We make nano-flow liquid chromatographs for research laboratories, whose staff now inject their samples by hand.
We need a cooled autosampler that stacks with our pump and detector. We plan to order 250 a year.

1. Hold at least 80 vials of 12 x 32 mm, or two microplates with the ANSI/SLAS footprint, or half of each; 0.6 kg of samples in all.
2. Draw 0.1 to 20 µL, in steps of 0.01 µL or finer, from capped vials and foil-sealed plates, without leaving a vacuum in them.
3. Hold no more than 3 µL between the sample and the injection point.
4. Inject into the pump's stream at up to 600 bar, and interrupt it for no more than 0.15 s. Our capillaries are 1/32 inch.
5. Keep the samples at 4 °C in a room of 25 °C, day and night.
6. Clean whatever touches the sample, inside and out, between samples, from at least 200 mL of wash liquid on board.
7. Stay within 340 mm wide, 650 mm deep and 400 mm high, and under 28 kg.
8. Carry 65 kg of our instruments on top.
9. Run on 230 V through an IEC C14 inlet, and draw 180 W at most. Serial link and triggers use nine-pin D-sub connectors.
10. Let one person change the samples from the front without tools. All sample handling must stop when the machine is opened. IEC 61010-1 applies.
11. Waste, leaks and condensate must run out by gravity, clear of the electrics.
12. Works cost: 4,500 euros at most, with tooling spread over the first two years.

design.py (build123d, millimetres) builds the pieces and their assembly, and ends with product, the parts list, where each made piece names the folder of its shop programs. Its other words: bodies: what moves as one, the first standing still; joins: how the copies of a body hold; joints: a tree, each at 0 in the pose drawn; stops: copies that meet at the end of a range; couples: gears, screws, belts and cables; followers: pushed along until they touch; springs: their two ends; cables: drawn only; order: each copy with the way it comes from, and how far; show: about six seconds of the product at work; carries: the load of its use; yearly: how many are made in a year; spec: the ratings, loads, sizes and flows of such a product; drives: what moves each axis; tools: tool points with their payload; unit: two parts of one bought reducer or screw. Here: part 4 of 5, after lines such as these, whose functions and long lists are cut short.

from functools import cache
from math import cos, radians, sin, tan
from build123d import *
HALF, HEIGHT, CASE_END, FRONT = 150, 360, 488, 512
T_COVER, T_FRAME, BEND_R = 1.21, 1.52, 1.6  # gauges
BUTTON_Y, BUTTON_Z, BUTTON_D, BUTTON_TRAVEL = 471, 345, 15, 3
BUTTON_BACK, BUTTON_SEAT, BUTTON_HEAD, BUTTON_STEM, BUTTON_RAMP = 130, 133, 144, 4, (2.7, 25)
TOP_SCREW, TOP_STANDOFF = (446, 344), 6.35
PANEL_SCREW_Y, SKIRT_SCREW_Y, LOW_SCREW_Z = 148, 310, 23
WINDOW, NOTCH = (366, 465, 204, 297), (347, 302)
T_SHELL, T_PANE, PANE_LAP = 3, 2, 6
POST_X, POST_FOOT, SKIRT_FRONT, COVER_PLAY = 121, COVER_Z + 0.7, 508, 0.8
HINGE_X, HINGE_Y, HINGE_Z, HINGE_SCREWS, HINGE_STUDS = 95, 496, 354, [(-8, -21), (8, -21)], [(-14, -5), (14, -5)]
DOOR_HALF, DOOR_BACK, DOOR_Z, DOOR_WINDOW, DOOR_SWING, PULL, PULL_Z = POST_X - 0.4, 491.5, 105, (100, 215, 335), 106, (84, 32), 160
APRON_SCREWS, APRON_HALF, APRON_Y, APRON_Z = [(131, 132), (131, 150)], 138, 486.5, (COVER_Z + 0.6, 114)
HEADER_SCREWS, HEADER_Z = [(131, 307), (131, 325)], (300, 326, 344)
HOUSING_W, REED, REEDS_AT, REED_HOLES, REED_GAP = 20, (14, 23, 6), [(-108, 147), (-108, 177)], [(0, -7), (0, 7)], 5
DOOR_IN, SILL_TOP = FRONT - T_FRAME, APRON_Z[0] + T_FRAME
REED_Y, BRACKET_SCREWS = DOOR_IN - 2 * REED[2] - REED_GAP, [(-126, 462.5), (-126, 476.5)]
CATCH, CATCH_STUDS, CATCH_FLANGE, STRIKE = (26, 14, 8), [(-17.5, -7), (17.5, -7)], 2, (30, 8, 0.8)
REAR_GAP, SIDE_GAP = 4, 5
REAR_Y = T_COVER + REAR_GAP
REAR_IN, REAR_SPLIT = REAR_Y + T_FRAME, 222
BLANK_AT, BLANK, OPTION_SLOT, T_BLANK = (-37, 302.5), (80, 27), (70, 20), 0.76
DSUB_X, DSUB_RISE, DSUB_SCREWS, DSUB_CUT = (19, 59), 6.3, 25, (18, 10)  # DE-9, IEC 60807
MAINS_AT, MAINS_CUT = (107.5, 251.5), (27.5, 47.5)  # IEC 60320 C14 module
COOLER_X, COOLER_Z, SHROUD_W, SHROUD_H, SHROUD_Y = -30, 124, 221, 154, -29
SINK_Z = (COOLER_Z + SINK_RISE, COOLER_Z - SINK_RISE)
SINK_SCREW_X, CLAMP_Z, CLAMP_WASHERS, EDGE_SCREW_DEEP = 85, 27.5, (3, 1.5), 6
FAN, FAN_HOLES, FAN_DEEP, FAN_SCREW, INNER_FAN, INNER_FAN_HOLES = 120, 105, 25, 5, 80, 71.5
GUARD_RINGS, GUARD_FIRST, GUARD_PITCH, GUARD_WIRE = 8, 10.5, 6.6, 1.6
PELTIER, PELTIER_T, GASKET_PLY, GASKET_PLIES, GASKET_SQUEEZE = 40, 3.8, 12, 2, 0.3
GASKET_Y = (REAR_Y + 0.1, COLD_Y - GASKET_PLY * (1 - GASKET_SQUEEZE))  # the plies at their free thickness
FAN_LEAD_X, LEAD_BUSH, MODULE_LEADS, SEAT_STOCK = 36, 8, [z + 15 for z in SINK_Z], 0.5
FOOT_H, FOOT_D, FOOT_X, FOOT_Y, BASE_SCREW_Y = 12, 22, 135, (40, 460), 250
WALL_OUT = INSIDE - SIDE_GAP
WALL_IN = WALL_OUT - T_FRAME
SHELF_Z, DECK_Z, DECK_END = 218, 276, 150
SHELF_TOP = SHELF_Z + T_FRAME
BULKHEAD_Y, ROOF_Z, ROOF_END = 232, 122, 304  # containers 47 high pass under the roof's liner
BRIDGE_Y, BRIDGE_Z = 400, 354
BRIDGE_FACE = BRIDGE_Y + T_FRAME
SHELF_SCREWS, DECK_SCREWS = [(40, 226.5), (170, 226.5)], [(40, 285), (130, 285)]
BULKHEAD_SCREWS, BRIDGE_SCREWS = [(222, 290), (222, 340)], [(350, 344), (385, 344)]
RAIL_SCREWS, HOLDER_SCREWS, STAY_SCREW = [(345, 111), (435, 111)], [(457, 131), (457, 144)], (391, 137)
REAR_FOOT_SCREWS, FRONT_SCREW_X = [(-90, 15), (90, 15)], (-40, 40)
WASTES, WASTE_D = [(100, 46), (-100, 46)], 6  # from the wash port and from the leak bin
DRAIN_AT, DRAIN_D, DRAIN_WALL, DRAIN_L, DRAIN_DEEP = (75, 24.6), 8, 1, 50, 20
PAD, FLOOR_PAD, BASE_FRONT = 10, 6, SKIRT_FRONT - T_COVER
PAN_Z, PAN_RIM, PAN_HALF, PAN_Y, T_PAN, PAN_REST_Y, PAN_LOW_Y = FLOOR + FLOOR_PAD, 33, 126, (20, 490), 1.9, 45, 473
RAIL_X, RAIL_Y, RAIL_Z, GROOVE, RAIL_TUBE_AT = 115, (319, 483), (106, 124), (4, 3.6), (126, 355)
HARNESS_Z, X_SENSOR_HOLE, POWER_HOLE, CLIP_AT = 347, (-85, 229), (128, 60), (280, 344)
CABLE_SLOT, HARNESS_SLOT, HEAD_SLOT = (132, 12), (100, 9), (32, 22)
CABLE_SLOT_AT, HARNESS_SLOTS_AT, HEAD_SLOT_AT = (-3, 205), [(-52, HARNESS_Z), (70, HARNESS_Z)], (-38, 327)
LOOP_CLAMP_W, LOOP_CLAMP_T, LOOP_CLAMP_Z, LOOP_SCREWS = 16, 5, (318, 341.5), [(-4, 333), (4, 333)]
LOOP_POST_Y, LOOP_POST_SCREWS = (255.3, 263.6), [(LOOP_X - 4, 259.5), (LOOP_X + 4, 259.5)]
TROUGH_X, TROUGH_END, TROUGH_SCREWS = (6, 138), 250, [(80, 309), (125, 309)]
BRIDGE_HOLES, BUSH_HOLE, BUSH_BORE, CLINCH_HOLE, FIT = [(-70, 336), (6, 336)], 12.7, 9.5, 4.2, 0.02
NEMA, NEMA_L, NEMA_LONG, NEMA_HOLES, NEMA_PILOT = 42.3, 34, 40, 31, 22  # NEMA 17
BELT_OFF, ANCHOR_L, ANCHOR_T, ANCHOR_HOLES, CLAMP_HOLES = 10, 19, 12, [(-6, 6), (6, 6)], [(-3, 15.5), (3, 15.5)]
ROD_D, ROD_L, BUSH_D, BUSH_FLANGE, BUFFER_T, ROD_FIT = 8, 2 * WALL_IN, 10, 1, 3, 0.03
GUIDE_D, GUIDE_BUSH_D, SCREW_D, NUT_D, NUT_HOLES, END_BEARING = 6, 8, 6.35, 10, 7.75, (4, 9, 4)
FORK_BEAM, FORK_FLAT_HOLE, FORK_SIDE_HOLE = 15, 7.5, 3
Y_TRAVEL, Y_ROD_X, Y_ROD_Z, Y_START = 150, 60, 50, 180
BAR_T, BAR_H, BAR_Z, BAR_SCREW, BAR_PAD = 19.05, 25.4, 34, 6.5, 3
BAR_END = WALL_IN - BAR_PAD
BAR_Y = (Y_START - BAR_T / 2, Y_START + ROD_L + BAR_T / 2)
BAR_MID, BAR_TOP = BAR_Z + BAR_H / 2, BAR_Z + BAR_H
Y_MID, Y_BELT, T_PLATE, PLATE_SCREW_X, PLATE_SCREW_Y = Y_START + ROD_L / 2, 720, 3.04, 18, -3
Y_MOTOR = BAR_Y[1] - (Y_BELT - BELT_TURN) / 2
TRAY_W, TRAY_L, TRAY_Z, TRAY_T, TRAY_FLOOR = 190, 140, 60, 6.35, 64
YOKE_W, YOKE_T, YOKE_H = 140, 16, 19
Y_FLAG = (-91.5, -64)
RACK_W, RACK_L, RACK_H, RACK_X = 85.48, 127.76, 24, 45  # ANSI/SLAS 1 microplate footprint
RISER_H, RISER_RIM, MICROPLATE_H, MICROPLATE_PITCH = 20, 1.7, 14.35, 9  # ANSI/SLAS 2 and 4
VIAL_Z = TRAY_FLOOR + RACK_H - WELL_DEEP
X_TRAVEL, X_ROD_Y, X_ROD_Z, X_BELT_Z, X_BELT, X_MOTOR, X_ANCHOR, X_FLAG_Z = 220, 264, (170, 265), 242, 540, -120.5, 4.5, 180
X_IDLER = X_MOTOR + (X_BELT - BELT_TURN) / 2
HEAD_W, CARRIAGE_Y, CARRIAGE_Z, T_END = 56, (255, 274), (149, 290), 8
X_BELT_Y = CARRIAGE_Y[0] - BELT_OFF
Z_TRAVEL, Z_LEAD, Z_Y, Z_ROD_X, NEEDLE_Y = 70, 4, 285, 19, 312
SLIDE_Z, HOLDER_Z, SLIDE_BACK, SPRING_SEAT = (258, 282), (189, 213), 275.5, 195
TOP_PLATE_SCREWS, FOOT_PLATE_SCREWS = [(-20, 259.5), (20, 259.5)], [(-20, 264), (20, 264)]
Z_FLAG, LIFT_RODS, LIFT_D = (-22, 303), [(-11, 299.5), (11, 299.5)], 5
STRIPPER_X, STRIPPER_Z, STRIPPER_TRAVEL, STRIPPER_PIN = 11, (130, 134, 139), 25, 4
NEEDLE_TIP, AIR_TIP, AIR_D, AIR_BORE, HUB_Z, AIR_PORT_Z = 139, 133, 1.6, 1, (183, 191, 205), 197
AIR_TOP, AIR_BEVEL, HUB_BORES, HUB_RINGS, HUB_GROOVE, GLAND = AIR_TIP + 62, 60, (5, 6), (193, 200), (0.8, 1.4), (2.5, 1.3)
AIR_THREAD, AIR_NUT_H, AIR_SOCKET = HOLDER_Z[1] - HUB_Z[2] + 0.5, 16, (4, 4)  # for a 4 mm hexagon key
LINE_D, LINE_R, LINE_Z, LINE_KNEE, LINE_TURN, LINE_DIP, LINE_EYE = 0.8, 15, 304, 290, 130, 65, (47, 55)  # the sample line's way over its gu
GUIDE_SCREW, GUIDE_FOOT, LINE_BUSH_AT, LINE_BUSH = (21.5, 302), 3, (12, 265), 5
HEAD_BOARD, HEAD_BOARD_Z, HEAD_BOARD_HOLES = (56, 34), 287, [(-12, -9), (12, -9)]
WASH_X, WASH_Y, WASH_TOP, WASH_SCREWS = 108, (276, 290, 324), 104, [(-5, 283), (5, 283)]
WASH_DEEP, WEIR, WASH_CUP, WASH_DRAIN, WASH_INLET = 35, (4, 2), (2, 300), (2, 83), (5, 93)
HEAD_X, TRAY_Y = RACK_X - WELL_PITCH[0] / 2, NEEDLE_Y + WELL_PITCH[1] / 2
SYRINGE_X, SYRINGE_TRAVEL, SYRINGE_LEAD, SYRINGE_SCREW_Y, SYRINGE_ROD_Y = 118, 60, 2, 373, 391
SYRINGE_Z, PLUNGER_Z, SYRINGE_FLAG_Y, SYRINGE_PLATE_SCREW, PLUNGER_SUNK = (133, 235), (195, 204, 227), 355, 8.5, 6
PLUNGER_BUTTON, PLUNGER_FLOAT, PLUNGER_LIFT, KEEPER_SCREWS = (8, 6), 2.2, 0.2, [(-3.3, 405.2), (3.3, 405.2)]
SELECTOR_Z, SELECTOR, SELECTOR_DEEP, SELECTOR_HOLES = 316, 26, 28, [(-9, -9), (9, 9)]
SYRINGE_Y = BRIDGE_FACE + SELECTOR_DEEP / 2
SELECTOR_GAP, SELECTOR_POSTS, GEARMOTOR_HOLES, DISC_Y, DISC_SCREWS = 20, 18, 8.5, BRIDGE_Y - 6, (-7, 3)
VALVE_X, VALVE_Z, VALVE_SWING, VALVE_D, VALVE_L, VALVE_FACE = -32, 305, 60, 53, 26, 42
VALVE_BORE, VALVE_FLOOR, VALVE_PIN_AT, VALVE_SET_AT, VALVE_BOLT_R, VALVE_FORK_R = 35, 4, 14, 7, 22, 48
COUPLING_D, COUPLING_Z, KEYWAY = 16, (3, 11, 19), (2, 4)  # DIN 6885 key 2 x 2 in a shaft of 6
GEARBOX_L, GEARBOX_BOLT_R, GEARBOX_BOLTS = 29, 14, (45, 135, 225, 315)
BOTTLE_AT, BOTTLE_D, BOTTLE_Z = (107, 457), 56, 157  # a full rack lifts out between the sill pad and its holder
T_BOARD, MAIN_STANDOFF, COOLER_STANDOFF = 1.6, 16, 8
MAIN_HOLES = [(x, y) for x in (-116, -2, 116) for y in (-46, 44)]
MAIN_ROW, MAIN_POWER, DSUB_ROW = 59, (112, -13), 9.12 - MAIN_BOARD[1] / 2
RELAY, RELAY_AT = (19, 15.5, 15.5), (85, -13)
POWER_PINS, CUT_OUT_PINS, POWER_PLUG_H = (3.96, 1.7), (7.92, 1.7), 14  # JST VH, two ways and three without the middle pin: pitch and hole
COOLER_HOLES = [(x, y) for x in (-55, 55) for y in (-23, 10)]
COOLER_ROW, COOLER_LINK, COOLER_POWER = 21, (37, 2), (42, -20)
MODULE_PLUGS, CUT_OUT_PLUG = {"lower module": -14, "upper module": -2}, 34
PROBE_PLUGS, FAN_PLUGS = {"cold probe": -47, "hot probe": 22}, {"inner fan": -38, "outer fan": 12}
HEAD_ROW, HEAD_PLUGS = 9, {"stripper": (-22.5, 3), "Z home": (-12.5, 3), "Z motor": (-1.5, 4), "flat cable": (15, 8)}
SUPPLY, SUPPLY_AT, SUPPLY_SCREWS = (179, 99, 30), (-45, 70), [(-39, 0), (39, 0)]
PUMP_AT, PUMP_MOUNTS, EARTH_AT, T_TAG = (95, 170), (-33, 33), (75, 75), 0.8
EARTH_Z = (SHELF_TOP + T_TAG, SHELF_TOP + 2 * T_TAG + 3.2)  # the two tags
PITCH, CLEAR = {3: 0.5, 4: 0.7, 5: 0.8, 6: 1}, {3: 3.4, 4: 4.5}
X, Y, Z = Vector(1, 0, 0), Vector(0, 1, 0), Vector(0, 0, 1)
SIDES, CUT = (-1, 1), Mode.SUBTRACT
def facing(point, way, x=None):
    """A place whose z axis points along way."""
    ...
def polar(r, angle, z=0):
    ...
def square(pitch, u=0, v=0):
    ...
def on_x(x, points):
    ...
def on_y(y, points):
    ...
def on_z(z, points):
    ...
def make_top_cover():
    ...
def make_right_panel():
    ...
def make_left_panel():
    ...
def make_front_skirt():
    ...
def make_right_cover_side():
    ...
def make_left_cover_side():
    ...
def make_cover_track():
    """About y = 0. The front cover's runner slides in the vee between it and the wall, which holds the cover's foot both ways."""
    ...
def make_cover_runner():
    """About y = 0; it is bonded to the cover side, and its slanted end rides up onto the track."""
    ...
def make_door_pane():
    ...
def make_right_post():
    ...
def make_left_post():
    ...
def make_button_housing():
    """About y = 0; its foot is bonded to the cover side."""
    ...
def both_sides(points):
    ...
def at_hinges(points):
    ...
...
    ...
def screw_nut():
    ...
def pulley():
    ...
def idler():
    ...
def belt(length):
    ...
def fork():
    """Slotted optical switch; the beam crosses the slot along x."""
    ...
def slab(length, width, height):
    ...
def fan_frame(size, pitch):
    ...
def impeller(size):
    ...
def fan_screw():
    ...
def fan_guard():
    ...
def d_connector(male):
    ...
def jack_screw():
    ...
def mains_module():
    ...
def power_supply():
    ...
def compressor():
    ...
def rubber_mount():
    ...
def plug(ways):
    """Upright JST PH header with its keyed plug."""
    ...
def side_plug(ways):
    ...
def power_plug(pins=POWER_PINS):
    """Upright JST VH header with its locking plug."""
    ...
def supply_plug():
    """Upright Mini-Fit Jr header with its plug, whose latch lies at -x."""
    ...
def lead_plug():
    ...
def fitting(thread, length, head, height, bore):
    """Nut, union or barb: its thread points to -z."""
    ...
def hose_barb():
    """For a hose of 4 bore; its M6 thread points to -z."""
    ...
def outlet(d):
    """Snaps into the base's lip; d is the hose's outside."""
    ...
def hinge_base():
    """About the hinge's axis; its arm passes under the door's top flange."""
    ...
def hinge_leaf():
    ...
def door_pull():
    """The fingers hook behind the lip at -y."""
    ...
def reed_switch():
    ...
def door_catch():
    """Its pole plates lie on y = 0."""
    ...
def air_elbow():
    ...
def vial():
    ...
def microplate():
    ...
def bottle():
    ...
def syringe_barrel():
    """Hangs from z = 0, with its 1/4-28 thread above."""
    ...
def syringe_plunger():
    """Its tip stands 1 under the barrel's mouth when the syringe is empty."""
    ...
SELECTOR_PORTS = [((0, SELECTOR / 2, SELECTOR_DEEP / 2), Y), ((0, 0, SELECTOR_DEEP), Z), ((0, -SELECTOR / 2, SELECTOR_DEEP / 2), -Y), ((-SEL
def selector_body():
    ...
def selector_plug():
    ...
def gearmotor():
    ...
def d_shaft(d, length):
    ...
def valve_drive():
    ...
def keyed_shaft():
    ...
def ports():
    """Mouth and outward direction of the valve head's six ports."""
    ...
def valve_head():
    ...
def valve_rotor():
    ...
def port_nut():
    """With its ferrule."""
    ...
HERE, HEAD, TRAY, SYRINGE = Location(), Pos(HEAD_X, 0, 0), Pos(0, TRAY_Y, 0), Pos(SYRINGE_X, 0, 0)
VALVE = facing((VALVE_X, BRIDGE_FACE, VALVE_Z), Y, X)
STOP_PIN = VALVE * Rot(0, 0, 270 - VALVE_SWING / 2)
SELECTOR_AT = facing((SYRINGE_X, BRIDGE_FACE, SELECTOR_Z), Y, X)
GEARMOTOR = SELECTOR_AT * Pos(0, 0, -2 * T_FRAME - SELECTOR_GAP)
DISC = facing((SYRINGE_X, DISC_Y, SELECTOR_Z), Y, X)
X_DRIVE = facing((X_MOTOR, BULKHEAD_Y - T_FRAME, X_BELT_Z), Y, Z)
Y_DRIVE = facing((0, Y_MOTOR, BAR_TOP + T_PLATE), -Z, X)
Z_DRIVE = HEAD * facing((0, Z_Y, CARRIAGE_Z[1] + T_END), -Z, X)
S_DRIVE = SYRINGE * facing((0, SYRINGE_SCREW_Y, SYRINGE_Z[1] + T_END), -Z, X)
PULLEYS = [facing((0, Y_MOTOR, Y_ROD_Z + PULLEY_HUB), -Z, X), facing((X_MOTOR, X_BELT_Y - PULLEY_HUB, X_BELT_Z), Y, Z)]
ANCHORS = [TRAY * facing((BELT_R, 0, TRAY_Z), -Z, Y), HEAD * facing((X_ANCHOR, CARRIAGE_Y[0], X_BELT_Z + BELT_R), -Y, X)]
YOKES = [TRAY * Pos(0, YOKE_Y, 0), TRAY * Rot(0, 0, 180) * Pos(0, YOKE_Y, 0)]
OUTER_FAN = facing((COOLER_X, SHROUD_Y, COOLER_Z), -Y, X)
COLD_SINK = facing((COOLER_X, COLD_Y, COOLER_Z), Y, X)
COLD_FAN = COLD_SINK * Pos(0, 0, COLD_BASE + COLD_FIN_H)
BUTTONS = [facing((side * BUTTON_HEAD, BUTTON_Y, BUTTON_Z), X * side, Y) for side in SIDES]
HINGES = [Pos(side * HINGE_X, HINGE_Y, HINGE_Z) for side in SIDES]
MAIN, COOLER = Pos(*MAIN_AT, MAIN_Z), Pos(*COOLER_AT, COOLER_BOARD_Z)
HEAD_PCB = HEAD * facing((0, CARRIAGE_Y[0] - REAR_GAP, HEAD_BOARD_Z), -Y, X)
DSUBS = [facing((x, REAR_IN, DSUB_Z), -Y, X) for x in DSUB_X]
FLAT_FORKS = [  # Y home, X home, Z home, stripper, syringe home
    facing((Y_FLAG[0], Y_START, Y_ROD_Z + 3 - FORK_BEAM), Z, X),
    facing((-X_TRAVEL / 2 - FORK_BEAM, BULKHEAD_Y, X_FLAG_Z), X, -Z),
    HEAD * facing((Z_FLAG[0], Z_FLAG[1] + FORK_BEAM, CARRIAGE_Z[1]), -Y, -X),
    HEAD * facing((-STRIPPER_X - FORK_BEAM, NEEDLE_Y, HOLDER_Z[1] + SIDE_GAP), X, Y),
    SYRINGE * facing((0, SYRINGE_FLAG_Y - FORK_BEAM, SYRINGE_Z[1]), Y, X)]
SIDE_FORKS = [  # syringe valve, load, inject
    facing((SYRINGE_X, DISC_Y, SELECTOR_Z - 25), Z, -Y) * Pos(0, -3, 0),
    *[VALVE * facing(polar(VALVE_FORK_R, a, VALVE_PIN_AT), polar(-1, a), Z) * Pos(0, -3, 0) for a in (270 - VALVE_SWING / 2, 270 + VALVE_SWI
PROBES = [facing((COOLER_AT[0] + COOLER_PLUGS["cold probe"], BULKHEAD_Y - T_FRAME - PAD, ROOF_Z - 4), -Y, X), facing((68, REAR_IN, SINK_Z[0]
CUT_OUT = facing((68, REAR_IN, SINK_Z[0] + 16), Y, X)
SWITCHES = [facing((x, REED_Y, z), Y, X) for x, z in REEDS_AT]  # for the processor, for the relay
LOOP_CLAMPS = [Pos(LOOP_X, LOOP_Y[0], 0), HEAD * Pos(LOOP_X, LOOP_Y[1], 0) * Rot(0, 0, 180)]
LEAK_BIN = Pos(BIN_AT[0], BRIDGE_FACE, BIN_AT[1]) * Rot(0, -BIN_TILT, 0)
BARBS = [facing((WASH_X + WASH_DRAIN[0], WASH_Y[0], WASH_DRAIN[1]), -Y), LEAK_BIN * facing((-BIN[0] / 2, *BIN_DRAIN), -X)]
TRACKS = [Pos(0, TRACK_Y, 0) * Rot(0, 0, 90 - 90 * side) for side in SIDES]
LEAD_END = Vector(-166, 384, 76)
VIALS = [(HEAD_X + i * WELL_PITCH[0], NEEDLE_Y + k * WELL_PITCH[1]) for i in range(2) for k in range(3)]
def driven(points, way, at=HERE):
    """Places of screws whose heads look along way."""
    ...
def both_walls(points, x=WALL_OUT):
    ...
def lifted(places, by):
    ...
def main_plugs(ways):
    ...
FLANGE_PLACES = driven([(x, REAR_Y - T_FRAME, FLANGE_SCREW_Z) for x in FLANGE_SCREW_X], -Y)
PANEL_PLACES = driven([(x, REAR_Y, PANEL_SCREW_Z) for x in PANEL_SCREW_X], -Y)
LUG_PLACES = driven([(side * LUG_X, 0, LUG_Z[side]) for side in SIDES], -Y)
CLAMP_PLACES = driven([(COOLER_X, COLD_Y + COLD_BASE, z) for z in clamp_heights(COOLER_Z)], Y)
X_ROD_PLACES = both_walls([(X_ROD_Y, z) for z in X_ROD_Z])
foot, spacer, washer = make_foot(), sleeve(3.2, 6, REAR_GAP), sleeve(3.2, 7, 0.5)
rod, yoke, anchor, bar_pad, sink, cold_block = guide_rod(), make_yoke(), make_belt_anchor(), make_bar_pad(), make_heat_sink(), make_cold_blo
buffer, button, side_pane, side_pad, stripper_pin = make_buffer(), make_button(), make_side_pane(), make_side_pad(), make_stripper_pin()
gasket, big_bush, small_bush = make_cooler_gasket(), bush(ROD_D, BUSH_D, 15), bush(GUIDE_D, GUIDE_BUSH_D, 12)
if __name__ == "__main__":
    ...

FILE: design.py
    belt_clamp, loop_clamp, track, runner = make_belt_clamp(), make_loop_clamp(), make_cover_track(), make_cover_runner()
    bearing_places = [HEAD * Pos(0, Z_Y, CARRIAGE_Z[0] - END_BEARING[2]), SYRINGE * Pos(0, SYRINGE_SCREW_Y, SYRINGE_Z[0] - END_BEARING[2])]
    window_middle = (sum(WINDOW[:2]) / 2, sum(WINDOW[2:]) / 2)
    assembly = Compound(children=[
        HERE * make_base(),  # Base-1
        HERE * make_right_wall(),  # Right wall-1
        HERE * make_left_wall(),  # Left wall-1
        *[Pos(x, y, 0) * foot for x, y in foot_points()],  # Foot
        *[p * button_screw(3, 10) for p in driven(on_z(7, foot_points()), -Z)],  # Foot screw
        *[p * button_screw(3, 5) for p in driven(on_z(FOOT_H, [(side * FOOT_X, BASE_SCREW_Y) for side in SIDES] + REAR_FOOT_SCREWS), -Z)],  # Base screw
        *[p * outlet(WASTE_D) for p in driven(on_y(BASE_FRONT, WASTES), Y)],  # Waste outlet
        facing((DRAIN_AT[0], PAN_Y[1] - DRAIN_DEEP, DRAIN_AT[1]), Y) * make_drain_outlet(),  # Drain outlet-1
        HERE * make_floor_pad(),  # Floor pad-1
        HERE * make_tray_rest(),  # Tray rest-1
        HERE * make_drip_tray(),  # Drip tray-1
        *[Pos(side * (WALL_IN - PAD / 2), 0, 0) * side_pad for side in SIDES],  # Side pad
        HERE * make_shelf(),  # Shelf-1
        HERE * make_roof_pad(),  # Roof pad-1
        HERE * make_rear_liner(),  # Rear liner-1
        HERE * make_sill_pad(),  # Sill pad-1
        HERE * make_sill_filler(),  # Sill filler-1
        HERE * make_lead_seal(),  # Lead seal-1
        HERE * make_board_deck(),  # Board deck-1
        HERE * make_bulkhead(),  # Bulkhead-1
        HERE * make_bulkhead_pad(),  # Bulkhead pad-1
        HERE * make_roof_liner(),  # Roof liner-1
        HERE * make_bridge(),  # Bridge-1
        *[p * button_screw(3, 5) for p in both_walls(SHELF_SCREWS)],  # Shelf screw
        *[p * button_screw(3, 5) for p in both_walls(DECK_SCREWS)],  # Deck screw
        *[p * button_screw(3, 5) for p in both_walls(BULKHEAD_SCREWS)],  # Bulkhead screw
        *[p * button_screw(3, 5) for p in both_walls(BRIDGE_SCREWS)],  # Bridge screw
        *[p * clinch_nut() for rows in clinch_nuts().values() for points, way in rows for p in driven(points, way)],  # Clinch nut
        facing((WALL_OUT, *STAY_SCREW), X) * button_screw(3, 5),  # Stay screw-1
        Pos(*CABLE_SLOT_AT, SHELF_TOP) * edge_strip(*CABLE_SLOT),  # Shelf edging-1
        *[facing((x, BULKHEAD_Y, z), Y, X) * edge_strip(*HARNESS_SLOT) for x, z in HARNESS_SLOTS_AT],  # Harness edging
        facing((HEAD_SLOT_AT[0], BULKHEAD_Y, HEAD_SLOT_AT[1]), Y, X) * edge_strip(*HEAD_SLOT),  # Head edging-1
        facing((-WALL_IN, *CLIP_AT), X, Z) * cable_clip(),  # Lead clip-1
        *[p * loop_clamp for p in LOOP_CLAMPS],  # Loop clamp
        *[p * button_screw(3, 10) for at in LOOP_CLAMPS for p in driven(on_y(LOOP_CLAMP_T, LOOP_SCREWS), Y, at)],  # Loop clamp screw
        HERE * make_loop_trough(),  # Loop trough-1
        *[p * button_screw(3, 5) for p in driven(on_y(BULKHEAD_Y + T_FRAME, TROUGH_SCREWS), Y)],  # Trough screw
        facing((LINE_BUSH_AT[0], BRIDGE_FACE, LINE_BUSH_AT[1]), Y) * cable_bush(LINE_BUSH, LINE_D),  # Line bush-1
        *[p * cable_bush(BUSH_HOLE, BUSH_BORE) for p in driven(on_z(DECK_Z + T_FRAME, [POWER_HOLE]), Z) + driven(on_y(BULKHEAD_Y, [X_SENSOR_HOLE]) + on_y(BRIDGE_FACE, BRIDGE_HOLES), Y)],  # Cable bush
        # tray and Y axis
        Pos(0, BAR_Y[0], 0) * make_rear_bar(),  # Rear bar-1
        Pos(0, BAR_Y[1], 0) * make_front_bar(),  # Front bar-1
        *[facing((side * BAR_END, y, BAR_MID), X * side, Y) * bar_pad for side in SIDES for y in BAR_Y],  # Bar pad
        *[facing((side * WALL_OUT, y, BAR_MID), X * -side) * dowel(3, 12) for side in SIDES for y in BAR_Y],  # Bar dowel
        *[p * button_screw(4, 12) for p in both_walls(bar_screws())],  # Bar screw
        *[p * rod for p in driven([(side * Y_ROD_X, Y_START, Y_ROD_Z) for side in SIDES], Y) + driven([(-WALL_IN, X_ROD_Y, z) for z in X_ROD_Z], X)],  # Guide rod
        *[facing((side * Y_ROD_X, y + way * BAR_T / 2, Y_ROD_Z), Y * way) * button_screw(4, 25) for y, way in zip(BAR_Y, SIDES) for side in SIDES],  # Y rod screw
        *[facing((Y_ROD_X, Y_MID + side * ROD_L / 2, Y_ROD_Z), Y * -side) * buffer for side in SIDES],  # Buffer
        *[facing((side * WALL_IN, X_ROD_Y, X_ROD_Z[1]), X * -side) * buffer for side in SIDES],  # Buffer
        TRAY * make_tray(),  # Tray-1
        *[p * yoke for p in YOKES],  # Yoke
        *[p * facing((side * Y_ROD_X, YOKE_T / 2, Y_ROD_Z), Y) * big_bush for p in YOKES for side in SIDES],  # Y bush
        *[p * sunk_screw(10) for p in driven(on_z(TRAY_FLOOR, tray_screws()), Z, TRAY)],  # Tray screw
        TRAY * Pos(*Y_FLAG, TRAY_Z + TRAY_T - 16.2) * dowel(3, 16),  # Y flag-1
        *[p * anchor for p in ANCHORS],  # Belt anchor
        *[p * belt_clamp for p in ANCHORS],  # Belt clamp
        *[p * cap_screw(3, 16) for at in ANCHORS for p in driven(on_y(ANCHOR_T, CLAMP_HOLES), Y, at)],  # Clamp screw
        Pos(0, Y_MOTOR, BAR_TOP) * make_motor_plate(),  # Motor plate-1
        *[Pos(side * PLATE_SCREW_X, BAR_Y[0] + PLATE_SCREW_Y, BAR_TOP + T_PLATE) * button_screw(3, 10) for side in SIDES],  # Motor plate screw
        *[p * stepper(5) for p in (Y_DRIVE, X_DRIVE)],  # Belt motor
        *[p * stepper_rotor() for p in (Y_DRIVE, X_DRIVE)],  # Belt motor rotor
        *[p * button_screw(3, 6) for p in driven(on_z(T_PLATE, square(NEMA_HOLES)), Z, Y_DRIVE)],  # Y motor screw
        *[p * button_screw(3, 5) for p in driven(on_z(T_FRAME, square(NEMA_HOLES)), Z, X_DRIVE)],  # X motor screw
        *[p * pulley() for p in PULLEYS],  # Pulley
        *[p * facing((7, 0, 3.2), X) * set_screw(5) for p in PULLEYS],  # Pulley screw
        *[p * idler() for p in (Pos(0, BAR_Y[1], Y_ROD_Z), facing((X_IDLER, X_BELT_Y, X_BELT_Z), Y))],  # Idler
        Pos(0, BAR_Y[1], BAR_TOP - 24.2) * dowel(5, 24),  # Idler pin-1
        facing((0, Y_MOTOR, Y_ROD_Z), Z, Y) * belt(BAR_Y[1] - Y_MOTOR),  # Y belt-1
        TRAY * Pos(RACK_X, 0, TRAY_FLOOR) * make_rack(),  # Rack-1
        TRAY * Pos(-RACK_X, 0, TRAY_FLOOR) * make_plate_riser(),  # Plate riser-1
        TRAY * Pos(-RACK_X, 0, TRAY_FLOOR + RISER_H) * microplate(),  # Microplate-1
        *[Pos(x, y, VIAL_Z) * vial() for x, y in VIALS],  # Vial
        # X axis and needle head
        facing((X_IDLER, BULKHEAD_Y, X_BELT_Z), Y) * make_idler_post(),  # Idler post-1
        facing((X_IDLER, BULKHEAD_Y - T_FRAME, X_BELT_Z), -Y) * button_screw(3, 6),  # Post screw-1
        facing((X_IDLER, X_BELT_Y + 4.42, X_BELT_Z), Y, Z) * e_clip(4, 9, 0.7),  # Idler clip-1
        facing((X_MOTOR, X_BELT_Y, X_BELT_Z), Y, X) * belt(X_IDLER - X_MOTOR),  # X belt-1
        *[p * sleeve(4.3, 9, 0.8) for p in X_ROD_PLACES],  # X rod washer
        *[p * button_screw(4, 10) for p in lifted(X_ROD_PLACES, 0.8)],  # X rod screw
        HEAD * make_carriage(),  # Carriage-1
        *[HEAD * facing((side * HEAD_W / 2, X_ROD_Y, z), X * side) * big_bush for side in SIDES for z in X_ROD_Z],  # X bush
        *[p * cap_screw(3, 16) for p in driven(on_y(CARRIAGE_Y[1] - 9, anchor_screws()), Y, HEAD)],  # Anchor screw
        HEAD * facing((0, BULKHEAD_Y + 1.5, X_FLAG_Z), Y) * dowel(3, 30),  # X flag-1
        HEAD * make_head_top(),  # Head top-1
        HEAD * make_loop_post(),  # Loop post-1
        *[p * cap_screw(3, 12) for p in driven(on_z(CARRIAGE_Z[1] + 3.5, LOOP_POST_SCREWS), -Z, HEAD)],  # Loop post screw
        HEAD * make_head_foot(),  # Head foot-1
        *[p * cap_screw(3, 16) for p in driven(on_z(CARRIAGE_Z[1] + T_END, TOP_PLATE_SCREWS), Z, HEAD) + driven(on_z(CARRIAGE_Z[0] - T_END, FOOT_PLATE_SCREWS), -Z, HEAD)],  # Head screw
        *[HEAD * Pos(x, y, CARRIAGE_Z[0] - T_END) * dowel(GUIDE_D, 156) for x, y in z_rods()],  # Z rod
        Z_DRIVE * stepper(SCREW_D, NEMA_LONG),  # Z motor-1
        Z_DRIVE * screw_rotor(CARRIAGE_Z[1] + T_END - CARRIAGE_Z[0]),  # Z lead screw-1
        HEAD * Pos(0, Z_Y, SLIDE_Z[1]) * screw_nut(),  # Z nut-1

        *[p * cap_screw(3, 8) for at in (Z_DRIVE, S_DRIVE) for p in driven(on_z(T_END - 3.5, square(NEMA_HOLES)), Z, at)],  # Motor screw
        *[p * sleeve(END_BEARING[0], 5.6, END_BEARING[2]) for p in bearing_places],  # Bearing inner ring
        *[p * sleeve(6.6, END_BEARING[1], END_BEARING[2]) for p in bearing_places],  # Bearing outer ring
        HEAD * make_needle_slide(),  # Needle slide-1
        *[p * cap_screw(3, 25) for p in driven([(side * NUT_HOLES, Z_Y, SLIDE_Z[0] + 3.5) for side in SIDES], -Z, HEAD)],  # Z nut screw
        *[p * small_bush for zs in (SLIDE_Z, HOLDER_Z) for z, way in ((zs[1], Z), (zs[0], -Z)) for p in driven(on_z(z, z_rods()), way, HEAD)],  # Z bush
        HEAD * Pos(*Z_FLAG, SLIDE_Z[1] - 9) * dowel(3, 16),  # Z flag-1
        HEAD * Pos(0, NEEDLE_Y, SLIDE_Z[1]) * fitting(8, 8, 9.4, 14, 0.79),  # Needle union-1
        HEAD * Pos(0, NEEDLE_Y, NEEDLE_TIP) * sleeve(0.075, 0.79, SLIDE_Z[1] + 6 - NEEDLE_TIP),  # Sample needle-1
        HEAD * make_line_guide(),  # Line guide-1
        HEAD * Pos(*GUIDE_SCREW, SLIDE_Z[1] + GUIDE_FOOT) * button_screw(3, 10),  # Line guide screw-1
        HEAD * make_air_holder(),  # Air holder-1
        *[HEAD * Pos(x, y, SPRING_SEAT) * make_lift_rod() for x, y in LIFT_RODS],  # Lift rod
        *[HEAD * Pos(x, y, SLIDE_Z[1]) * Rot(0, 0, 180) * e_clip(4, 9, 0.7) for x, y in LIFT_RODS],  # Lift clip
        *[p * cap_screw(3, 12) for p in driven(on_z(HOLDER_Z[0], LIFT_RODS), -Z, HEAD)],  # Lift screw
        *[HEAD * Pos(x, y, SPRING_SEAT) * make_needle_spring() for x, y in LIFT_RODS],  # Needle spring
        HEAD * Pos(0, NEEDLE_Y, HUB_RINGS[0]) * o_ring(3.3, 1),  # Lower hub seal-1
        HEAD * Pos(0, NEEDLE_Y, HUB_RINGS[1]) * o_ring(4.2, 1),  # Upper hub seal-1
        HEAD * Pos(0, NEEDLE_Y, HUB_Z[2] - GLAND[1] / 2) * o_ring(0.74, 1.02),  # Needle seal-1
        HEAD * Pos(0, NEEDLE_Y, 0) * make_needle_hub(),  # Needle hub-1
        HEAD * Pos(0, NEEDLE_Y, 0) * make_air_needle(),  # Air needle-1
        HEAD * Pos(0, NEEDLE_Y, HUB_Z[2]) * make_air_nut(),  # Air nut-1
        HEAD * facing((0, NEEDLE_Y + 9, AIR_PORT_Z), Y, Z) * air_elbow(),  # Air elbow-1
        HEAD * Pos(0, NEEDLE_Y, 0) * make_stripper_foot(),  # Stripper foot-1
        *[HEAD * Pos(side * STRIPPER_X, NEEDLE_Y, STRIPPER_Z[1]) * stripper_pin for side in SIDES],  # Stripper pin
        *[HEAD * Pos(side * STRIPPER_X, NEEDLE_Y, STRIPPER_Z[2]) * make_stripper_spring() for side in SIDES],  # Stripper spring
        HEAD * Pos(STRIPPER_X, NEEDLE_Y, HOLDER_Z[1]) * Rot(0, 0, 180) * e_clip(3.2, 7, 0.6),  # Stripper clip-1
        HEAD_PCB * make_head_board(),  # Head board-1
        *[HEAD_PCB * Pos(x, y, -REAR_GAP) * spacer for x, y in HEAD_BOARD_HOLES],  # Board spacer
        *[HEAD_PCB * Pos(x, y, T_BOARD) * button_screw(3, 12) for x, y in HEAD_BOARD_HOLES],  # Head board screw
        *[HEAD_PCB * Pos(x, HEAD_ROW, T_BOARD) * side_plug(n) for x, n in HEAD_PLUGS.values() if n == 3],  # Head sensor plug
        HEAD_PCB * Pos(HEAD_PLUGS["Z motor"][0], HEAD_ROW, T_BOARD) * side_plug(4),  # Head motor plug-1
        HEAD_PCB * Pos(HEAD_PLUGS["flat cable"][0], HEAD_ROW, T_BOARD) * side_plug(8),  # Flat cable plug-1
        # sensors
        *[p * fork() for p in FLAT_FORKS + SIDE_FORKS],  # Optical switch
        *[FLAT_FORKS[k] * facing((0, 6, FORK_FLAT_HOLE), Y) * button_screw(3, 12) for k in (0, 2, 4)],  # Switch screw
        FLAT_FORKS[1] * facing((0, 6, FORK_FLAT_HOLE), Y) * button_screw(3, 10),  # X switch screw-1
        FLAT_FORKS[3] * facing((0, 6, FORK_FLAT_HOLE), Y) * button_screw(3, 16),  # Stripper switch screw-1
        FLAT_FORKS[3] * facing((0, 0, FORK_FLAT_HOLE), -Y) * sleeve(3.2, 6, SIDE_GAP),  # Switch spacer-1
        SIDE_FORKS[0] * facing((6, 3, FORK_SIDE_HOLE), X) * button_screw(3, 16),  # Disc switch screw-1
        *[p * facing((6, 3, FORK_SIDE_HOLE), X) * button_screw(3, 25) for p in SIDE_FORKS[1:]],  # Valve switch screw
        *[p * facing((-6, 3, FORK_SIDE_HOLE), -X) * sleeve(3.2, 6, VALVE_PIN_AT - 6) for p in SIDE_FORKS[1:]],  # Valve switch spacer
        HERE * make_switch_bracket(),  # Switch bracket-1
        *[p * button_screw(3, 8) for p in driven(on_z(RAIL_Z[1] + T_FRAME, BRACKET_SCREWS), Z)],  # Bracket screw
        *[p * reed_switch() for p in SWITCHES],  # Cover switch
        *[p * button_screw(3, 10) for at in SWITCHES for p in driven(on_z(REED[2], REED_HOLES), Z, at)],  # Cover switch screw
        *[p * slab(*REED) for p in lifted(SWITCHES, REED[2] + REED_GAP)],  # Magnet
        # syringe and its valve
        SYRINGE * make_syringe_top(),  # Syringe top-1
        SYRINGE * make_syringe_foot(),  # Syringe foot-1
        *[p * button_screw(3, 8) for p in driven(on_y(BRIDGE_FACE, syringe_plate_screws()), Y)],  # Syringe plate screw
        SYRINGE * Pos(0, SYRINGE_ROD_Y, SYRINGE_Z[0] - T_END) * dowel(GUIDE_D, 117),  # Syringe rod-1
        S_DRIVE * stepper(SCREW_D),  # Syringe motor-1
        S_DRIVE * screw_rotor(SYRINGE_Z[1] + T_END - SYRINGE_Z[0]),  # Syringe lead screw-1
        SYRINGE * Pos(0, SYRINGE_SCREW_Y, PLUNGER_Z[2]) * screw_nut(),  # Syringe nut-1
        SYRINGE * make_plunger_slide(),  # Plunger slide-1
        *[p * cap_screw(3, 30) for p in driven([(side * NUT_HOLES, SYRINGE_SCREW_Y, PLUNGER_Z[0] + PLUNGER_SUNK) for side in SIDES], -Z, SYRINGE)],  # Syringe nut screw
        *[SYRINGE * facing((0, SYRINGE_ROD_Y, z), way) * small_bush for z, way in ((PLUNGER_Z[2], Z), (PLUNGER_Z[0], -Z))],  # Syringe bush
        SYRINGE * Pos(0, SYRINGE_FLAG_Y, PLUNGER_Z[2] - 9) * dowel(3, 16),  # Syringe flag-1
        SYRINGE * Pos(0, SYRINGE_Y, SELECTOR_Z - SELECTOR / 2) * syringe_barrel(),  # Syringe barrel-1
        SYRINGE * Pos(0, SYRINGE_Y, PLUNGER_Z[1]) * syringe_plunger(),  # Syringe plunger-1
        SYRINGE * Pos(0, SYRINGE_Y, SELECTOR_Z - SELECTOR / 2 + 7) * sleeve(0.8, 6.2, 1),  # Syringe seal-1
        SYRINGE * make_plunger_keeper(),  # Plunger keeper-1
        *[p * cap_screw(3, 8) for p in driven(on_z(PLUNGER_Z[1] + T_FRAME, KEEPER_SCREWS), Z, SYRINGE)],  # Keeper screw
        SYRINGE * Pos(0, SYRINGE_Y, PLUNGER_Z[1] - PLUNGER_BUTTON[1] - PLUNGER_LIFT) * ball_plunger(),  # Plunger screw-1
        SELECTOR_AT * selector_body(),  # Syringe valve-1
        SELECTOR_AT * selector_plug(),  # Syringe valve plug-1
        *[p * cap_screw(3, 30) for p in driven(on_z(SELECTOR_DEEP - 2, SELECTOR_HOLES), Z, SELECTOR_AT)],  # Syringe valve screw
        SELECTOR_AT * facing(*SELECTOR_PORTS[1]) * fitting(6.35, 7.9, 8, 10, 0.8),  # Buffer nut-1
        *[SELECTOR_AT * facing(mouth, way) * fitting(6.35, 7.9, 8, 10, 1.6) for mouth, way in SELECTOR_PORTS[2:]],  # Tube nut
        GEARMOTOR * make_gearmotor_plate(),  # Gearmotor plate-1
        GEARMOTOR * gearmotor(),  # Gearmotor-1
        GEARMOTOR * Rot(0, 0, 90) * d_shaft(4, 12),  # Gearmotor shaft-1
        *[GEARMOTOR * Pos(0, side * GEARMOTOR_HOLES, T_FRAME) * button_screw(3, 5) for side in SIDES],  # Gearmotor screw
        *[GEARMOTOR * Pos(side * SELECTOR_POSTS, 0, T_FRAME) * sleeve(3.2, 6, SELECTOR_GAP) for side in SIDES],  # Gearmotor spacer
        *[GEARMOTOR * facing((side * SELECTOR_POSTS, 0, 0), -Z) * cap_screw(3, 25) for side in SIDES],  # Gearmotor plate screw
        DISC * make_slotted_disc(),  # Slotted disc-1
        *[DISC * facing((0, 4.5, z), Y) * set_screw(3) for z in DISC_SCREWS],  # Disc screw
        # injection valve
        VALVE * Pos(0, 0, -T_FRAME) * valve_drive(),  # Valve drive-1
        STOP_PIN * Pos(0, 0, -T_FRAME) * keyed_shaft(),  # Valve drive shaft-1
        VALVE * make_valve_body(),  # Valve body-1
        *[VALVE * Pos(polar(GEARBOX_BOLT_R, a, VALVE_FLOOR)) * button_screw(3, 10) for a in GEARBOX_BOLTS],  # Valve drive screw
        STOP_PIN * make_valve_shaft(),  # Valve shaft-1
        STOP_PIN * facing((-8.5, 0, VALVE_PIN_AT), X) * dowel(4, 45),  # Stop pin-1
        STOP_PIN * facing((KEYWAY[1] + 3.8, 0, VALVE_SET_AT), X) * set_screw(4),  # Valve set screw-1
        VALVE * valve_head(),  # Valve head-1
        STOP_PIN * valve_rotor(),  # Valve rotor-1
        *[VALVE * Pos(side * VALVE_BOLT_R, 0, VALVE_L + 4) * cap_screw(3, 10) for side in SIDES],  # Valve head screw
        *[VALVE * facing(mouth, way) * port_nut() for mouth, way in ports()],  # Port nut
        LEAK_BIN * make_leak_bin(),  # Leak bin-1
        *[p * button_screw(3, 8) for p in driven(on_y(BRIDGE_Y, bin_screws()), -Y)],  # Leak bin screw
        # wash station and cooling cover
        Pos(WASH_X, 0, 0) * make_wash_port(),  # Wash port-1
        *[p * button_screw(3, 8) for p in driven(on_z(ROOF_Z + T_FRAME, shifted((WASH_X, 0), WASH_SCREWS)), Z)],  # Wash port screw
        *[p * hose_barb() for p in BARBS],  # Drain barb
        facing((WASH_X + WASH_INLET[0], WASH_Y[2], WASH_INLET[1]), Y) * fitting(3, 6, 5, 8, 1),  # Waste barb-1
        HERE * make_right_rail(),  # Right rail-1
        HERE * make_left_rail(),  # Left rail-1
        *[p * track for p in TRACKS],  # Cover track
        *[p * sunk_screw(12) for p in both_walls(RAIL_SCREWS, WALL_OUT + T_SHELL)],  # Rail screw
        HERE * make_cooling_cover(),  # Cooling cover-1
        HERE * make_lid_pad(),  # Lid pad-1
        Pos(*BOTTLE_AT, 0) * make_bottle_holder(),  # Bottle holder-1
        *[p * heat_set_insert() for p in driven(on_x(WALL_IN, HOLDER_SCREWS), X)],  # Holder insert
        *[p * button_screw(3, 6) for p in driven(on_x(WALL_OUT, HOLDER_SCREWS), X)],  # Holder screw
        Pos(*BOTTLE_AT, BOTTLE_Z) * bottle(),  # Wash bottle-1
        # supply and boards
        Pos(*SUPPLY_AT, SHELF_TOP) * power_supply(),  # Power supply-1
        *[p * button_screw(3, 5) for p in driven(on_z(SHELF_Z, shifted(SUPPLY_AT, SUPPLY_SCREWS)), -Z)],  # Supply screw
        *[Pos(PUMP_AT[0] + x, PUMP_AT[1], SHELF_TOP) * rubber_mount() for x in PUMP_MOUNTS],  # Pump mount
        Pos(*PUMP_AT, SHELF_TOP + 8) * compressor(),  # Compressor-1
        *[Pos(PUMP_AT[0] + x, PUMP_AT[1], SHELF_TOP + 10) * button_screw(3, 5) for x in PUMP_MOUNTS],  # Pump screw
        Pos(*EARTH_AT, SHELF_Z) * sleeve(0, 4, 16),  # Earth stud-1
        *[Pos(*EARTH_AT, z) * Rot(0, 0, turn) * earth_lug() for z, turn in zip(EARTH_Z, (0, 180))],  # Earth lug
        *[Pos(*EARTH_AT, z) * sleeve(4.3, 8, T_TAG) for z in (SHELF_TOP, EARTH_Z[1] + T_TAG)],  # Toothed washer
        *[Pos(*EARTH_AT, z) * hex_nut(4, 7, 3.2) for z in (EARTH_Z[0] + T_TAG, EARTH_Z[1] + 2 * T_TAG)],  # Earth nut
        COOLER * make_cooler_board(),  # Cooler board-1
        *[COOLER * Pos(x, y, -COOLER_STANDOFF) * sleeve(3, 4.2, COOLER_STANDOFF) for x, y in COOLER_HOLES],  # Short standoff
        *[COOLER * Pos(x, y, T_BOARD) * button_screw(3, 6) for x, y in COOLER_HOLES],  # Cooler board screw
        MAIN * make_main_board(),  # Main board-1
        *[MAIN * Pos(x, y, -MAIN_STANDOFF) * sleeve(3, 4.2, MAIN_STANDOFF) for x, y in MAIN_HOLES],  # Tall standoff
        *[MAIN * Pos(x, y, T_BOARD) * button_screw(3, 6) for x, y in MAIN_HOLES],  # Main board screw
        *[p * plug(2) for p in main_plugs(2) + [COOLER * Pos(x, COOLER_ROW, T_BOARD) for x in PROBE_PLUGS.values()]],  # Two way plug
        *[p * plug(3) for p in main_plugs(3) + [COOLER * Pos(x, COOLER_ROW, T_BOARD) for x in FAN_PLUGS.values()]],  # Three way plug
        *[p * plug(4) for p in main_plugs(4)],  # Four way plug
        *[p * plug(6) for p in main_plugs(6) + [COOLER * Pos(*COOLER_LINK, T_BOARD)]],  # Six way plug
        *[p * plug(8) for p in main_plugs(8)],  # Eight way plug
        *[p * power_plug() for p in [MAIN * Pos(*MAIN_POWER, T_BOARD)] + [COOLER * Pos(x, COOLER_ROW, T_BOARD) for x in MODULE_PLUGS.values()]],  # Power plug
        COOLER * Pos(CUT_OUT_PLUG, COOLER_ROW, T_BOARD) * power_plug(CUT_OUT_PINS),  # Cut out plug-1
        COOLER * Pos(*COOLER_POWER, T_BOARD) * supply_plug(),  # Supply plug-1
        DSUBS[0] * d_connector(True),  # Serial connector-1
        DSUBS[1] * d_connector(False),  # Trigger connector-1
        MAIN * Pos(*RELAY_AT, T_BOARD) * slab(*RELAY),  # Motor relay-1
        *[p * Pos(side * DSUB_SCREWS / 2, 0, T_FRAME) * jack_screw() for p in DSUBS for side in SIDES],  # Jack screw
        facing(LEAD_END, (1, 0.1, 0.35)) * lead_plug(),  # Lead plug-1
        # rear face and cooler
        HERE * make_rear_panel(),  # Rear panel-1
        facing((BLANK_AT[0], REAR_Y, BLANK_AT[1]), -Y, X) * make_option_blank(),  # Option blank-1
        facing((MAINS_AT[0], REAR_Y, MAINS_AT[1]), -Y, X) * mains_module(),  # Mains module-1
        *[p * washer for p in PANEL_PLACES + FLANGE_PLACES + LUG_PLACES],  # Washer
        *[p * pan_screw(8) for p in lifted(PANEL_PLACES + FLANGE_PLACES, 0.5)],  # Rear screw
        HERE * make_rear_plate(),  # Rear plate-1
        *[facing((COOLER_X, REAR_Y, z), -Y, x) * sink for z, x in zip(SINK_Z, (X, -X))],  # Heat sink
        *[p * button_screw(3, 6) for p in driven(on_y(REAR_IN, cooler_points(SINK_SCREW_X)), Y)],  # Sink screw
        *[facing((COOLER_X, REAR_Y, z), Y, X) * slab(PELTIER, PELTIER, PELTIER_T) for z in SINK_Z],  # Peltier module
        *[facing((COOLER_X, REAR_Y + PELTIER_T, z), Y, X) * cold_block for z in SINK_Z],  # Cold block
        *[facing((COOLER_X, y, COOLER_Z), Y, X) * gasket for y in GASKET_Y],  # Cooler gasket
        HERE * make_rear_pad(),  # Rear pad-1
        *[facing((FAN_LEAD_X, y, COOLER_Z), way) * lead_bush() for y, way in ((REAR_IN, Y), (SHROUD_Y, -Y))],  # Fan lead bush
        COLD_SINK * make_cold_sink(),  # Cold sink-1
        *[p * sleeve(3.2, 7, CLAMP_WASHERS[0]) for p in CLAMP_PLACES],  # Insulating washer
        *[p * sleeve(3.2, 7, CLAMP_WASHERS[1]) for p in lifted(CLAMP_PLACES, CLAMP_WASHERS[0])],  # Spring washers
        *[p * cap_screw(3, 35) for p in lifted(CLAMP_PLACES, sum(CLAMP_WASHERS))],  # Cooler screw
        *[p * slab(5, 10, 3) for p in PROBES],  # Thermistor
        CUT_OUT * slab(20, 8, 4),  # Thermal cut out-1
        COLD_FAN * fan_frame(INNER_FAN, INNER_FAN_HOLES),  # Inner fan-1
        COLD_FAN * impeller(INNER_FAN),  # Inner impeller-1
        *[p * pan_screw(30) for p in driven(on_z(FAN_DEEP, square(INNER_FAN_HOLES)), Z, COLD_FAN)],  # Inner fan screw
        HERE * make_shroud(),  # Shroud-1
        *[p * button_screw(3, 8) for side in SIDES for p in driven(edge_screws(side), Z * side)],  # Shroud screw
        OUTER_FAN * fan_frame(FAN, FAN_HOLES),  # Outer fan-1
        OUTER_FAN * impeller(FAN),  # Outer impeller-1
        OUTER_FAN * Pos(0, 0, FAN_DEEP) * fan_guard(),  # Fan guard-1
        *[p * fan_screw() for z, way in ((-T_FRAME, -Z), (FAN_DEEP + GUARD_WIRE, Z)) for p in driven(on_z(z, square(FAN_HOLES)), way, OUTER_FAN)],  # Outer fan screw
        # covers
        HERE * make_right_panel(),  # Right panel-1
        HERE * make_left_panel(),  # Left panel-1
        *[p * spacer for p in lifted(LUG_PLACES, -REAR_Y)],  # Lug spacer
        *[p * pan_screw(12) for p in lifted(LUG_PLACES, 0.5)],  # Lug screw
        HERE * make_front_skirt(),  # Front skirt-1
        HERE * make_front_pad(),  # Front pad-1
        *[p * button_screw(3, 5) for p in both_walls([(y, LOW_SCREW_Z) for y in (PANEL_SCREW_Y, SKIRT_SCREW_Y)], HALF) + driven([(x, SKIRT_FRONT, LOW_SCREW_Z) for x in FRONT_SCREW_X], Y)],  # Panel screw
        HERE * make_top_cover(),  # Top cover-1
        *[p * sleeve(3, 4.2, TOP_STANDOFF) for p in both_walls([TOP_SCREW], WALL_IN)],  # Top standoff
        *[p * button_screw(3, 6) for p in both_walls([TOP_SCREW], HALF)],  # Top screw
        HERE * make_right_post(),  # Right post-1
        HERE * make_left_post(),  # Left post-1
        HERE * make_right_cover_side(),  # Right cover side-1
        HERE * make_left_cover_side(),  # Left cover side-1
        *[facing((side * (HALF - T_SHELL), *window_middle), X * -side, Y) * side_pane for side in SIDES],  # Side pane
        *[p * runner for p in TRACKS],  # Cover runner
        HERE * make_apron(),  # Apron-1
        Pos(0, DOOR_IN - STRIKE[2], SILL_TOP) * door_catch(),  # Door catch-1
        *[p * sleeve(0, 3, 8) for p in driven(on_z(APRON_Z[0], catch_studs()), Z)],  # Catch stud
        *[p * hex_nut(3, 5.5, 2.4) for p in driven(on_z(SILL_TOP + CATCH_FLANGE, catch_studs()), Z)],  # Catch nut
        facing((0, DOOR_IN, DOOR_Z + STRIKE[1] / 2 + 0.5), -Y, X) * slab(*STRIKE),  # Strike plate-1
        HERE * make_header(),  # Header-1
        *[p * pan_screw(9.5, 2.9) for p in driven(on_y(APRON_Y - T_FRAME, both_sides(APRON_SCREWS) + both_sides(HEADER_SCREWS)), -Y)],  # Tie screw
        HERE * make_door(),  # Door-1
        facing((0, FRONT - T_FRAME, sum(DOOR_WINDOW[1:]) / 2), -Y, X) * make_door_pane(),  # Door pane-1
        facing((0, FRONT, PULL_Z), Y, X) * door_pull(),  # Door pull-1
        *[p * hinge_base() for p in HINGES],  # Hinge base
        *[p * hinge_leaf() for p in HINGES],  # Hinge leaf
        *[p * button_screw(3, 6) for p in driven(on_y(APRON_Y - T_FRAME, at_hinges(HINGE_SCREWS)), -Y)],  # Hinge screw
        *[p * sleeve(0, 3, 8) for p in driven(on_y(FRONT, at_hinges(HINGE_STUDS)), -Y)],  # Hinge stud
        *[p * hex_nut(3, 5.5, 2.4) for p in driven(on_y(FRONT - T_FRAME - 3, at_hinges(HINGE_STUDS)), -Y)],  # Hinge nut
        *[Pos(0, BUTTON_Y, 0) * Rot(0, 0, 90 - 90 * side) * make_button_housing() for side in SIDES],  # Button housing
        *[p * button for p in BUTTONS],  # Button
        *[p * make_button_spring() for p in lifted(BUTTONS, BUTTON_SEAT - BUTTON_HEAD)],  # Button spring
        *[p * e_clip(3.2, 7, 0.6) for p in lifted(BUTTONS, BUTTON_BACK - BUTTON_HEAD - 0.6)],  # Button clip
    ])


# ---------------------------------------------------------------- product

def each(name, *numbers):
    """Copies of a piece: each("Foot", 4) gives all four, each("Foot", 2, 3) the second and third."""
    first, last = (1, *numbers) if len(numbers) == 1 else numbers
    return [f"{name}-{k}" for k in range(first, last + 1)]


def made(material, finish, *names, **more):
    return {name: {"folder": name.lower().replace(" ", "_"), "material": material, "finish": finish, **more} for name in names}


def standard(code, *names):
    finish = {"finish": "stainless steel"} if code.startswith("ISO") else {}
    return {name: {"bought": code, **finish} for name in names}


def bought(what, material, finish, grams, *names, **more):
    return {name: {"bought": what, "material": material, "finish": finish, "grams": grams, **more} for name in names}

def threads(points, way, d, depth, pitch=None, male=False):
    return [{"male": male, "d": d, "pitch": pitch or PITCH[d], "from": list(Vector(p)), "to": list(Vector(p) + way * depth)} for p in points]


def male(d, length, pitch=None):
    return threads([(0, 0, 0)], -Z, d, length, pitch, True)


def put(copies, way=None, travel=40, **more):
    step = {"put": [copies] if isinstance(copies, str) else copies, **more}
    return step | {"from": list(way), "travel": travel} if way else step


def group(name, *steps):
    return {"group": name, "steps": list(steps)}


def from_sides(name, count, travel=30, first=1):
    """Copies for the -x side come first, then those for +x."""
    return [put(each(name, first + k * count, first + (k + 1) * count - 1), X * side, travel) for k, side in enumerate(SIDES)]


def joined(copies, other, how):
    return [[copy, other, how] for copy in copies]


def nut_rows(sheet):
    """The copies of a sheet's clinch nuts, row by row, and the side each row comes from."""
    rows, count = [], 0
    for name, points, way in [(name, *row) for name, sheet_rows in clinch_nuts().items() for row in sheet_rows]:
        rows += [(each("Clinch nut", count + 1, count + len(points)), way)] * (name == sheet)
        count += len(points)
    return rows


def with_nuts(sheet):
    return [put(f"{sheet}-1"), *[put(copies, way, 8) for copies, way in nut_rows(sheet)]]


def joint(name, kind, on_body, moves, at, axis, limits=None, **more):
    return {"name": name, "type": kind, "on": on_body, "moves": moves, "at": list(Vector(at)), "axis": list(axis), **({"range": limits} if limits else {}), **more}


LIGHT, DARK, ALLOY, POLYMER = "#c4c3bb paint", "#63646b paint", "aluminium 6061-T6", "acetal (POM)"
MOTOR_THREADS = threads(on_z(0, square(NEMA_HOLES)), -Z, 3, 4.5)
NUT_THREADS = threads([(side * NUT_HOLES, 0, 0) for side in SIDES], Z, 3, 4)
DSUB_THREADS = threads([(side * DSUB_SCREWS / 2, 0, 0) for side in SIDES], -Z, 2.85, 6, 0.635)
BELT_MOTOR = "NEMA 17 stepper motor 24 V 1.2 A 0.2 N m"
Z_UNIT = "NEMA 17 stepper motor 24 V 1.4 A 0.4 N m with lead screw 6.35 x 4 and nut"
SYRINGE_UNIT = "NEMA 17 stepper motor 24 V 1.2 A 0.2 N m with lead screw 6.35 x 2 and anti-backlash nut"
VALVE_UNIT = "NEMA 17 stepper motor 24 V 1.4 A 0.4 N m with planetary gearbox 5:1, keyed shaft"
VALVE_HEAD = "nano injection valve head, six ports 6-40 for 1/32 inch tubing, 0.1 bore, lapped coated stator and PAEK rotor seal, 690 bar, 0.6 N m to turn"
TORQUE_HINGE = "friction torque hinge 0.25 N m"  # the pair holds 0.5 N m; the open door asks 0.36
SELECTOR_MOTOR = "DC motor 25 mm 24 V 0.3 A with gearbox 50:1"
SELECTOR_UNIT, SYRINGE_25 = "syringe valve, three ports 1/4-28, PTFE plug", "glass syringe 25 uL, 60 mm stroke, 1/4-28"
X_RANGE = [-X_TRAVEL / 2 - HEAD_X, X_TRAVEL / 2 - HEAD_X]
Y_RANGE = [Y_MID - Y_TRAVEL / 2 - TRAY_Y, Y_MID + Y_TRAVEL / 2 - TRAY_Y]
NEEDLE_AT = (HEAD_X, NEEDLE_Y)
VALVE_GAP = Vector(-sin(radians(VALVE_SWING / 2)), 0, cos(radians(VALVE_SWING / 2)))
MAIN_PLUG_COPIES = each("Two way plug", 5) + each("Three way plug", 6) + each("Four way plug", 4) + ["Six way plug-1", "Eight way plug-1", "Power plug-1", "Serial connector-1", "Trigger connector-1", "Motor relay-1"]
COOLER_PLUG_COPIES = each("Two way plug", 6, 7) + each("Three way plug", 7, 8) + each("Power plug", 2, 3) + ["Six way plug-2", "Cut out plug-1", "Supply plug-1"]
HEAD_PLUG_COPIES = each("Head sensor plug", 2) + ["Head motor plug-1", "Flat cable plug-1"]

product = {
    "name": "Cooled nano-LC autosampler",
    "yearly": 250,
    "pieces": {
        **made("steel DC01", LIGHT, "Top cover", "Right panel", "Left panel", "Front skirt"),
        **made("ABS", LIGHT, "Right cover side", "Left cover side"),
        **made("ABS", "#63646b plastic", "Right post", "Left post"),
        **made("ABS", "light grey plastic", "Cover runner"),
        **made("PA12", "white plastic", "Bottle holder", "Button housing", "Loop clamp", "Line guide"),
        **made("PA12", "black plastic", "Button"),
        **made("aluminium 5052-H32", DARK, "Door", "Apron", "Header"),
        **made("aluminium 5052-H32", "#c8cac8 paint", "Option blank"),
        **made("aluminium 5052-H32", "aluminium", "Shroud", "Motor plate", "Switch bracket"),
        **made("acrylic", "clear", "Side pane", "Door pane", "Cooling cover"),
        **made("stainless steel 304", "stainless steel", "Rear panel", "Rear plate", "Plunger keeper"),
        **made("galvanised steel S350GD", "zinc steel", "Right wall", "Left wall"),
        **made("galvanised steel DX51D", "zinc steel", "Base", "Shelf", "Board deck", "Bulkhead", "Bridge", "Gearmotor plate", "Loop trough"),
        **made("foam", "dark grey foam", "Floor pad", "Side pad", "Roof pad", "Bulkhead pad", "Front pad", "Rear pad", "Cooler gasket", "Roof liner", "Lead seal", "Tray rest",
               "Rear liner", "Sill pad", "Sill filler", "Lid pad"),
        **made("PP", "light grey plastic", "Drip tray", "Drain outlet"),
        **made("PP", "white plastic", "Wash port", "Leak bin"),
        **made("aluminium 6063-T6", "black anodised aluminium", "Heat sink"),
        **made("aluminium 6063-T6", "aluminium", "Cold sink"),
        **made(ALLOY, "aluminium", "Cold block", "Rear bar", "Front bar", "Yoke", "Tray", "Belt anchor", "Carriage", "Head top", "Head foot", "Stripper foot",
               "Syringe top", "Syringe foot", "Plunger slide", "Slotted disc", "Valve body", "Loop post"),
        **made(ALLOY, "aluminium", "Needle slide", threads=threads([(0, NEEDLE_Y, SLIDE_Z[1])], -Z, 8, 10, 1)),
        **made(ALLOY, "aluminium", "Air holder", threads=threads([(0, NEEDLE_Y, HOLDER_Z[1])], -Z, 8, AIR_THREAD, 1)),
        **made(POLYMER, "#c9a26b plastic", "Air nut", threads=threads([(0, 0, 0)], Z, 8, 8, 1, True)),  # PEEK in the original
        **made(POLYMER, "black plastic", "Rack", "Plate riser"),
        **made(POLYMER, "white plastic", "Foot", "Right rail", "Left rail", "Bar pad", "Cover track"),
        **made("rubber NBR", "black rubber", "Buffer"),
        **made("stainless steel 303", "stainless steel", "Idler post", "Lift rod", "Stripper pin", "Valve shaft"),
        **made("stainless steel 316", "stainless steel", "Air needle", "Needle hub"),
        **made("spring steel", "steel", "Needle spring", "Stripper spring", "Button spring"),
        **made("FR4", "green", "Main board", "Cooler board", "Head board"),
        **made(ALLOY, "aluminium", "Belt clamp"),
        **standard("ISO7380 M3x5", "Base screw", "Shelf screw", "Deck screw", "Bulkhead screw", "Bridge screw", "Stay screw", "X motor screw", "Gearmotor screw", "Supply screw", "Pump screw", "Panel screw",
                   "Trough screw"),
        **standard("ISO7380 M3x6", "Y motor screw", "Post screw", "Cooler board screw", "Main board screw", "Sink screw", "Holder screw", "Top screw", "Hinge screw"),
        **standard("ISO7380 M3x8", "Syringe plate screw", "Wash port screw", "Shroud screw", "Bracket screw", "Leak bin screw"),
        **standard("ISO7380 M3x10", "Foot screw", "Motor plate screw", "X switch screw", "Valve drive screw", "Cover switch screw", "Loop clamp screw", "Line guide screw"),
        **standard("ISO7380 M3x12", "Head board screw", "Switch screw"),
        **standard("ISO7380 M3x16", "Stripper switch screw", "Disc switch screw"),
        **standard("ISO7380 M3x25", "Valve switch screw"),
        **standard("ISO7380 M4x10", "X rod screw"),
        **standard("ISO7380 M4x12", "Bar screw"),
        **standard("ISO7380 M4x25", "Y rod screw"),
        **standard("ISO4762 M3x8", "Motor screw", "Keeper screw"),
        **standard("ISO4762 M3x10", "Valve head screw"),
        **standard("ISO4762 M3x12", "Loop post screw", "Lift screw"),
        **standard("ISO4762 M3x16", "Clamp screw", "Anchor screw", "Head screw"),
        **standard("ISO4762 M3x25", "Z nut screw", "Gearmotor plate screw"),
        **standard("ISO4762 M3x30", "Syringe valve screw", "Syringe nut screw"),
        **standard("ISO4762 M3x35", "Cooler screw"),
        **standard("ISO10642 M3x10", "Tray screw"),
        **standard("ISO10642 M3x12", "Rail screw"),
        **standard("ISO7045 M3x8", "Rear screw"),
        **standard("ISO7045 M3x12", "Lug screw"),
        **standard("ISO7045 M3x30", "Inner fan screw"),
        **bought("self-tapping fan screw 5 x 8", "steel", "nickel", 1.4, "Outer fan screw", threads=male(FAN_SCREW, 8, -1.8)),
        **standard("CLINCH M3", "Clinch nut"),
        **bought("split nylon snap-in cable bush 12.7 x 9.5", "PA6", "black plastic", 0.3, "Cable bush"),
        **bought("split nylon shoulder bush 8 x 3.1", "PA6", "black plastic", 0.2, "Fan lead bush"),
        **bought("adhesive-lined nylon grommet strip, cut to length", "PA6", "black plastic", 1, "Shelf edging", "Harness edging", "Head edging"),
        **bought("self-adhesive cable clip", "PA6", "white plastic", 0.4, "Lead clip"),
        **bought("split snap-in silicone grommet 5, gripping 1/32 inch tubing", "silicone", "white plastic", 0.1, "Line bush"),
        **standard("INSERT M3x4", "Holder insert"),
        **standard("TAPPING 2.9x9.5", "Tie screw"),
        **standard("ISO4026 M3x3", "Disc screw"),
        **standard("ISO4026 M3x4", "Valve set screw"),
        **bought("ball spring plunger M3 x 7 with hexagon socket, 3 N, 0.4 stroke", "stainless steel 303", "stainless steel", 0.3, "Plunger screw", threads=male(3, 7)),
        **standard("ISO4026 M3x5", "Pulley screw"),
        **standard("ISO2338 3x12", "Bar dowel"),
        **standard("ISO2338 3x16", "Y flag", "Z flag", "Syringe flag"),
        **standard("ISO2338 3x30", "X flag"),
        **standard("ISO2338 4x45", "Stop pin"),
        **standard("ISO2338 5x24", "Idler pin"),
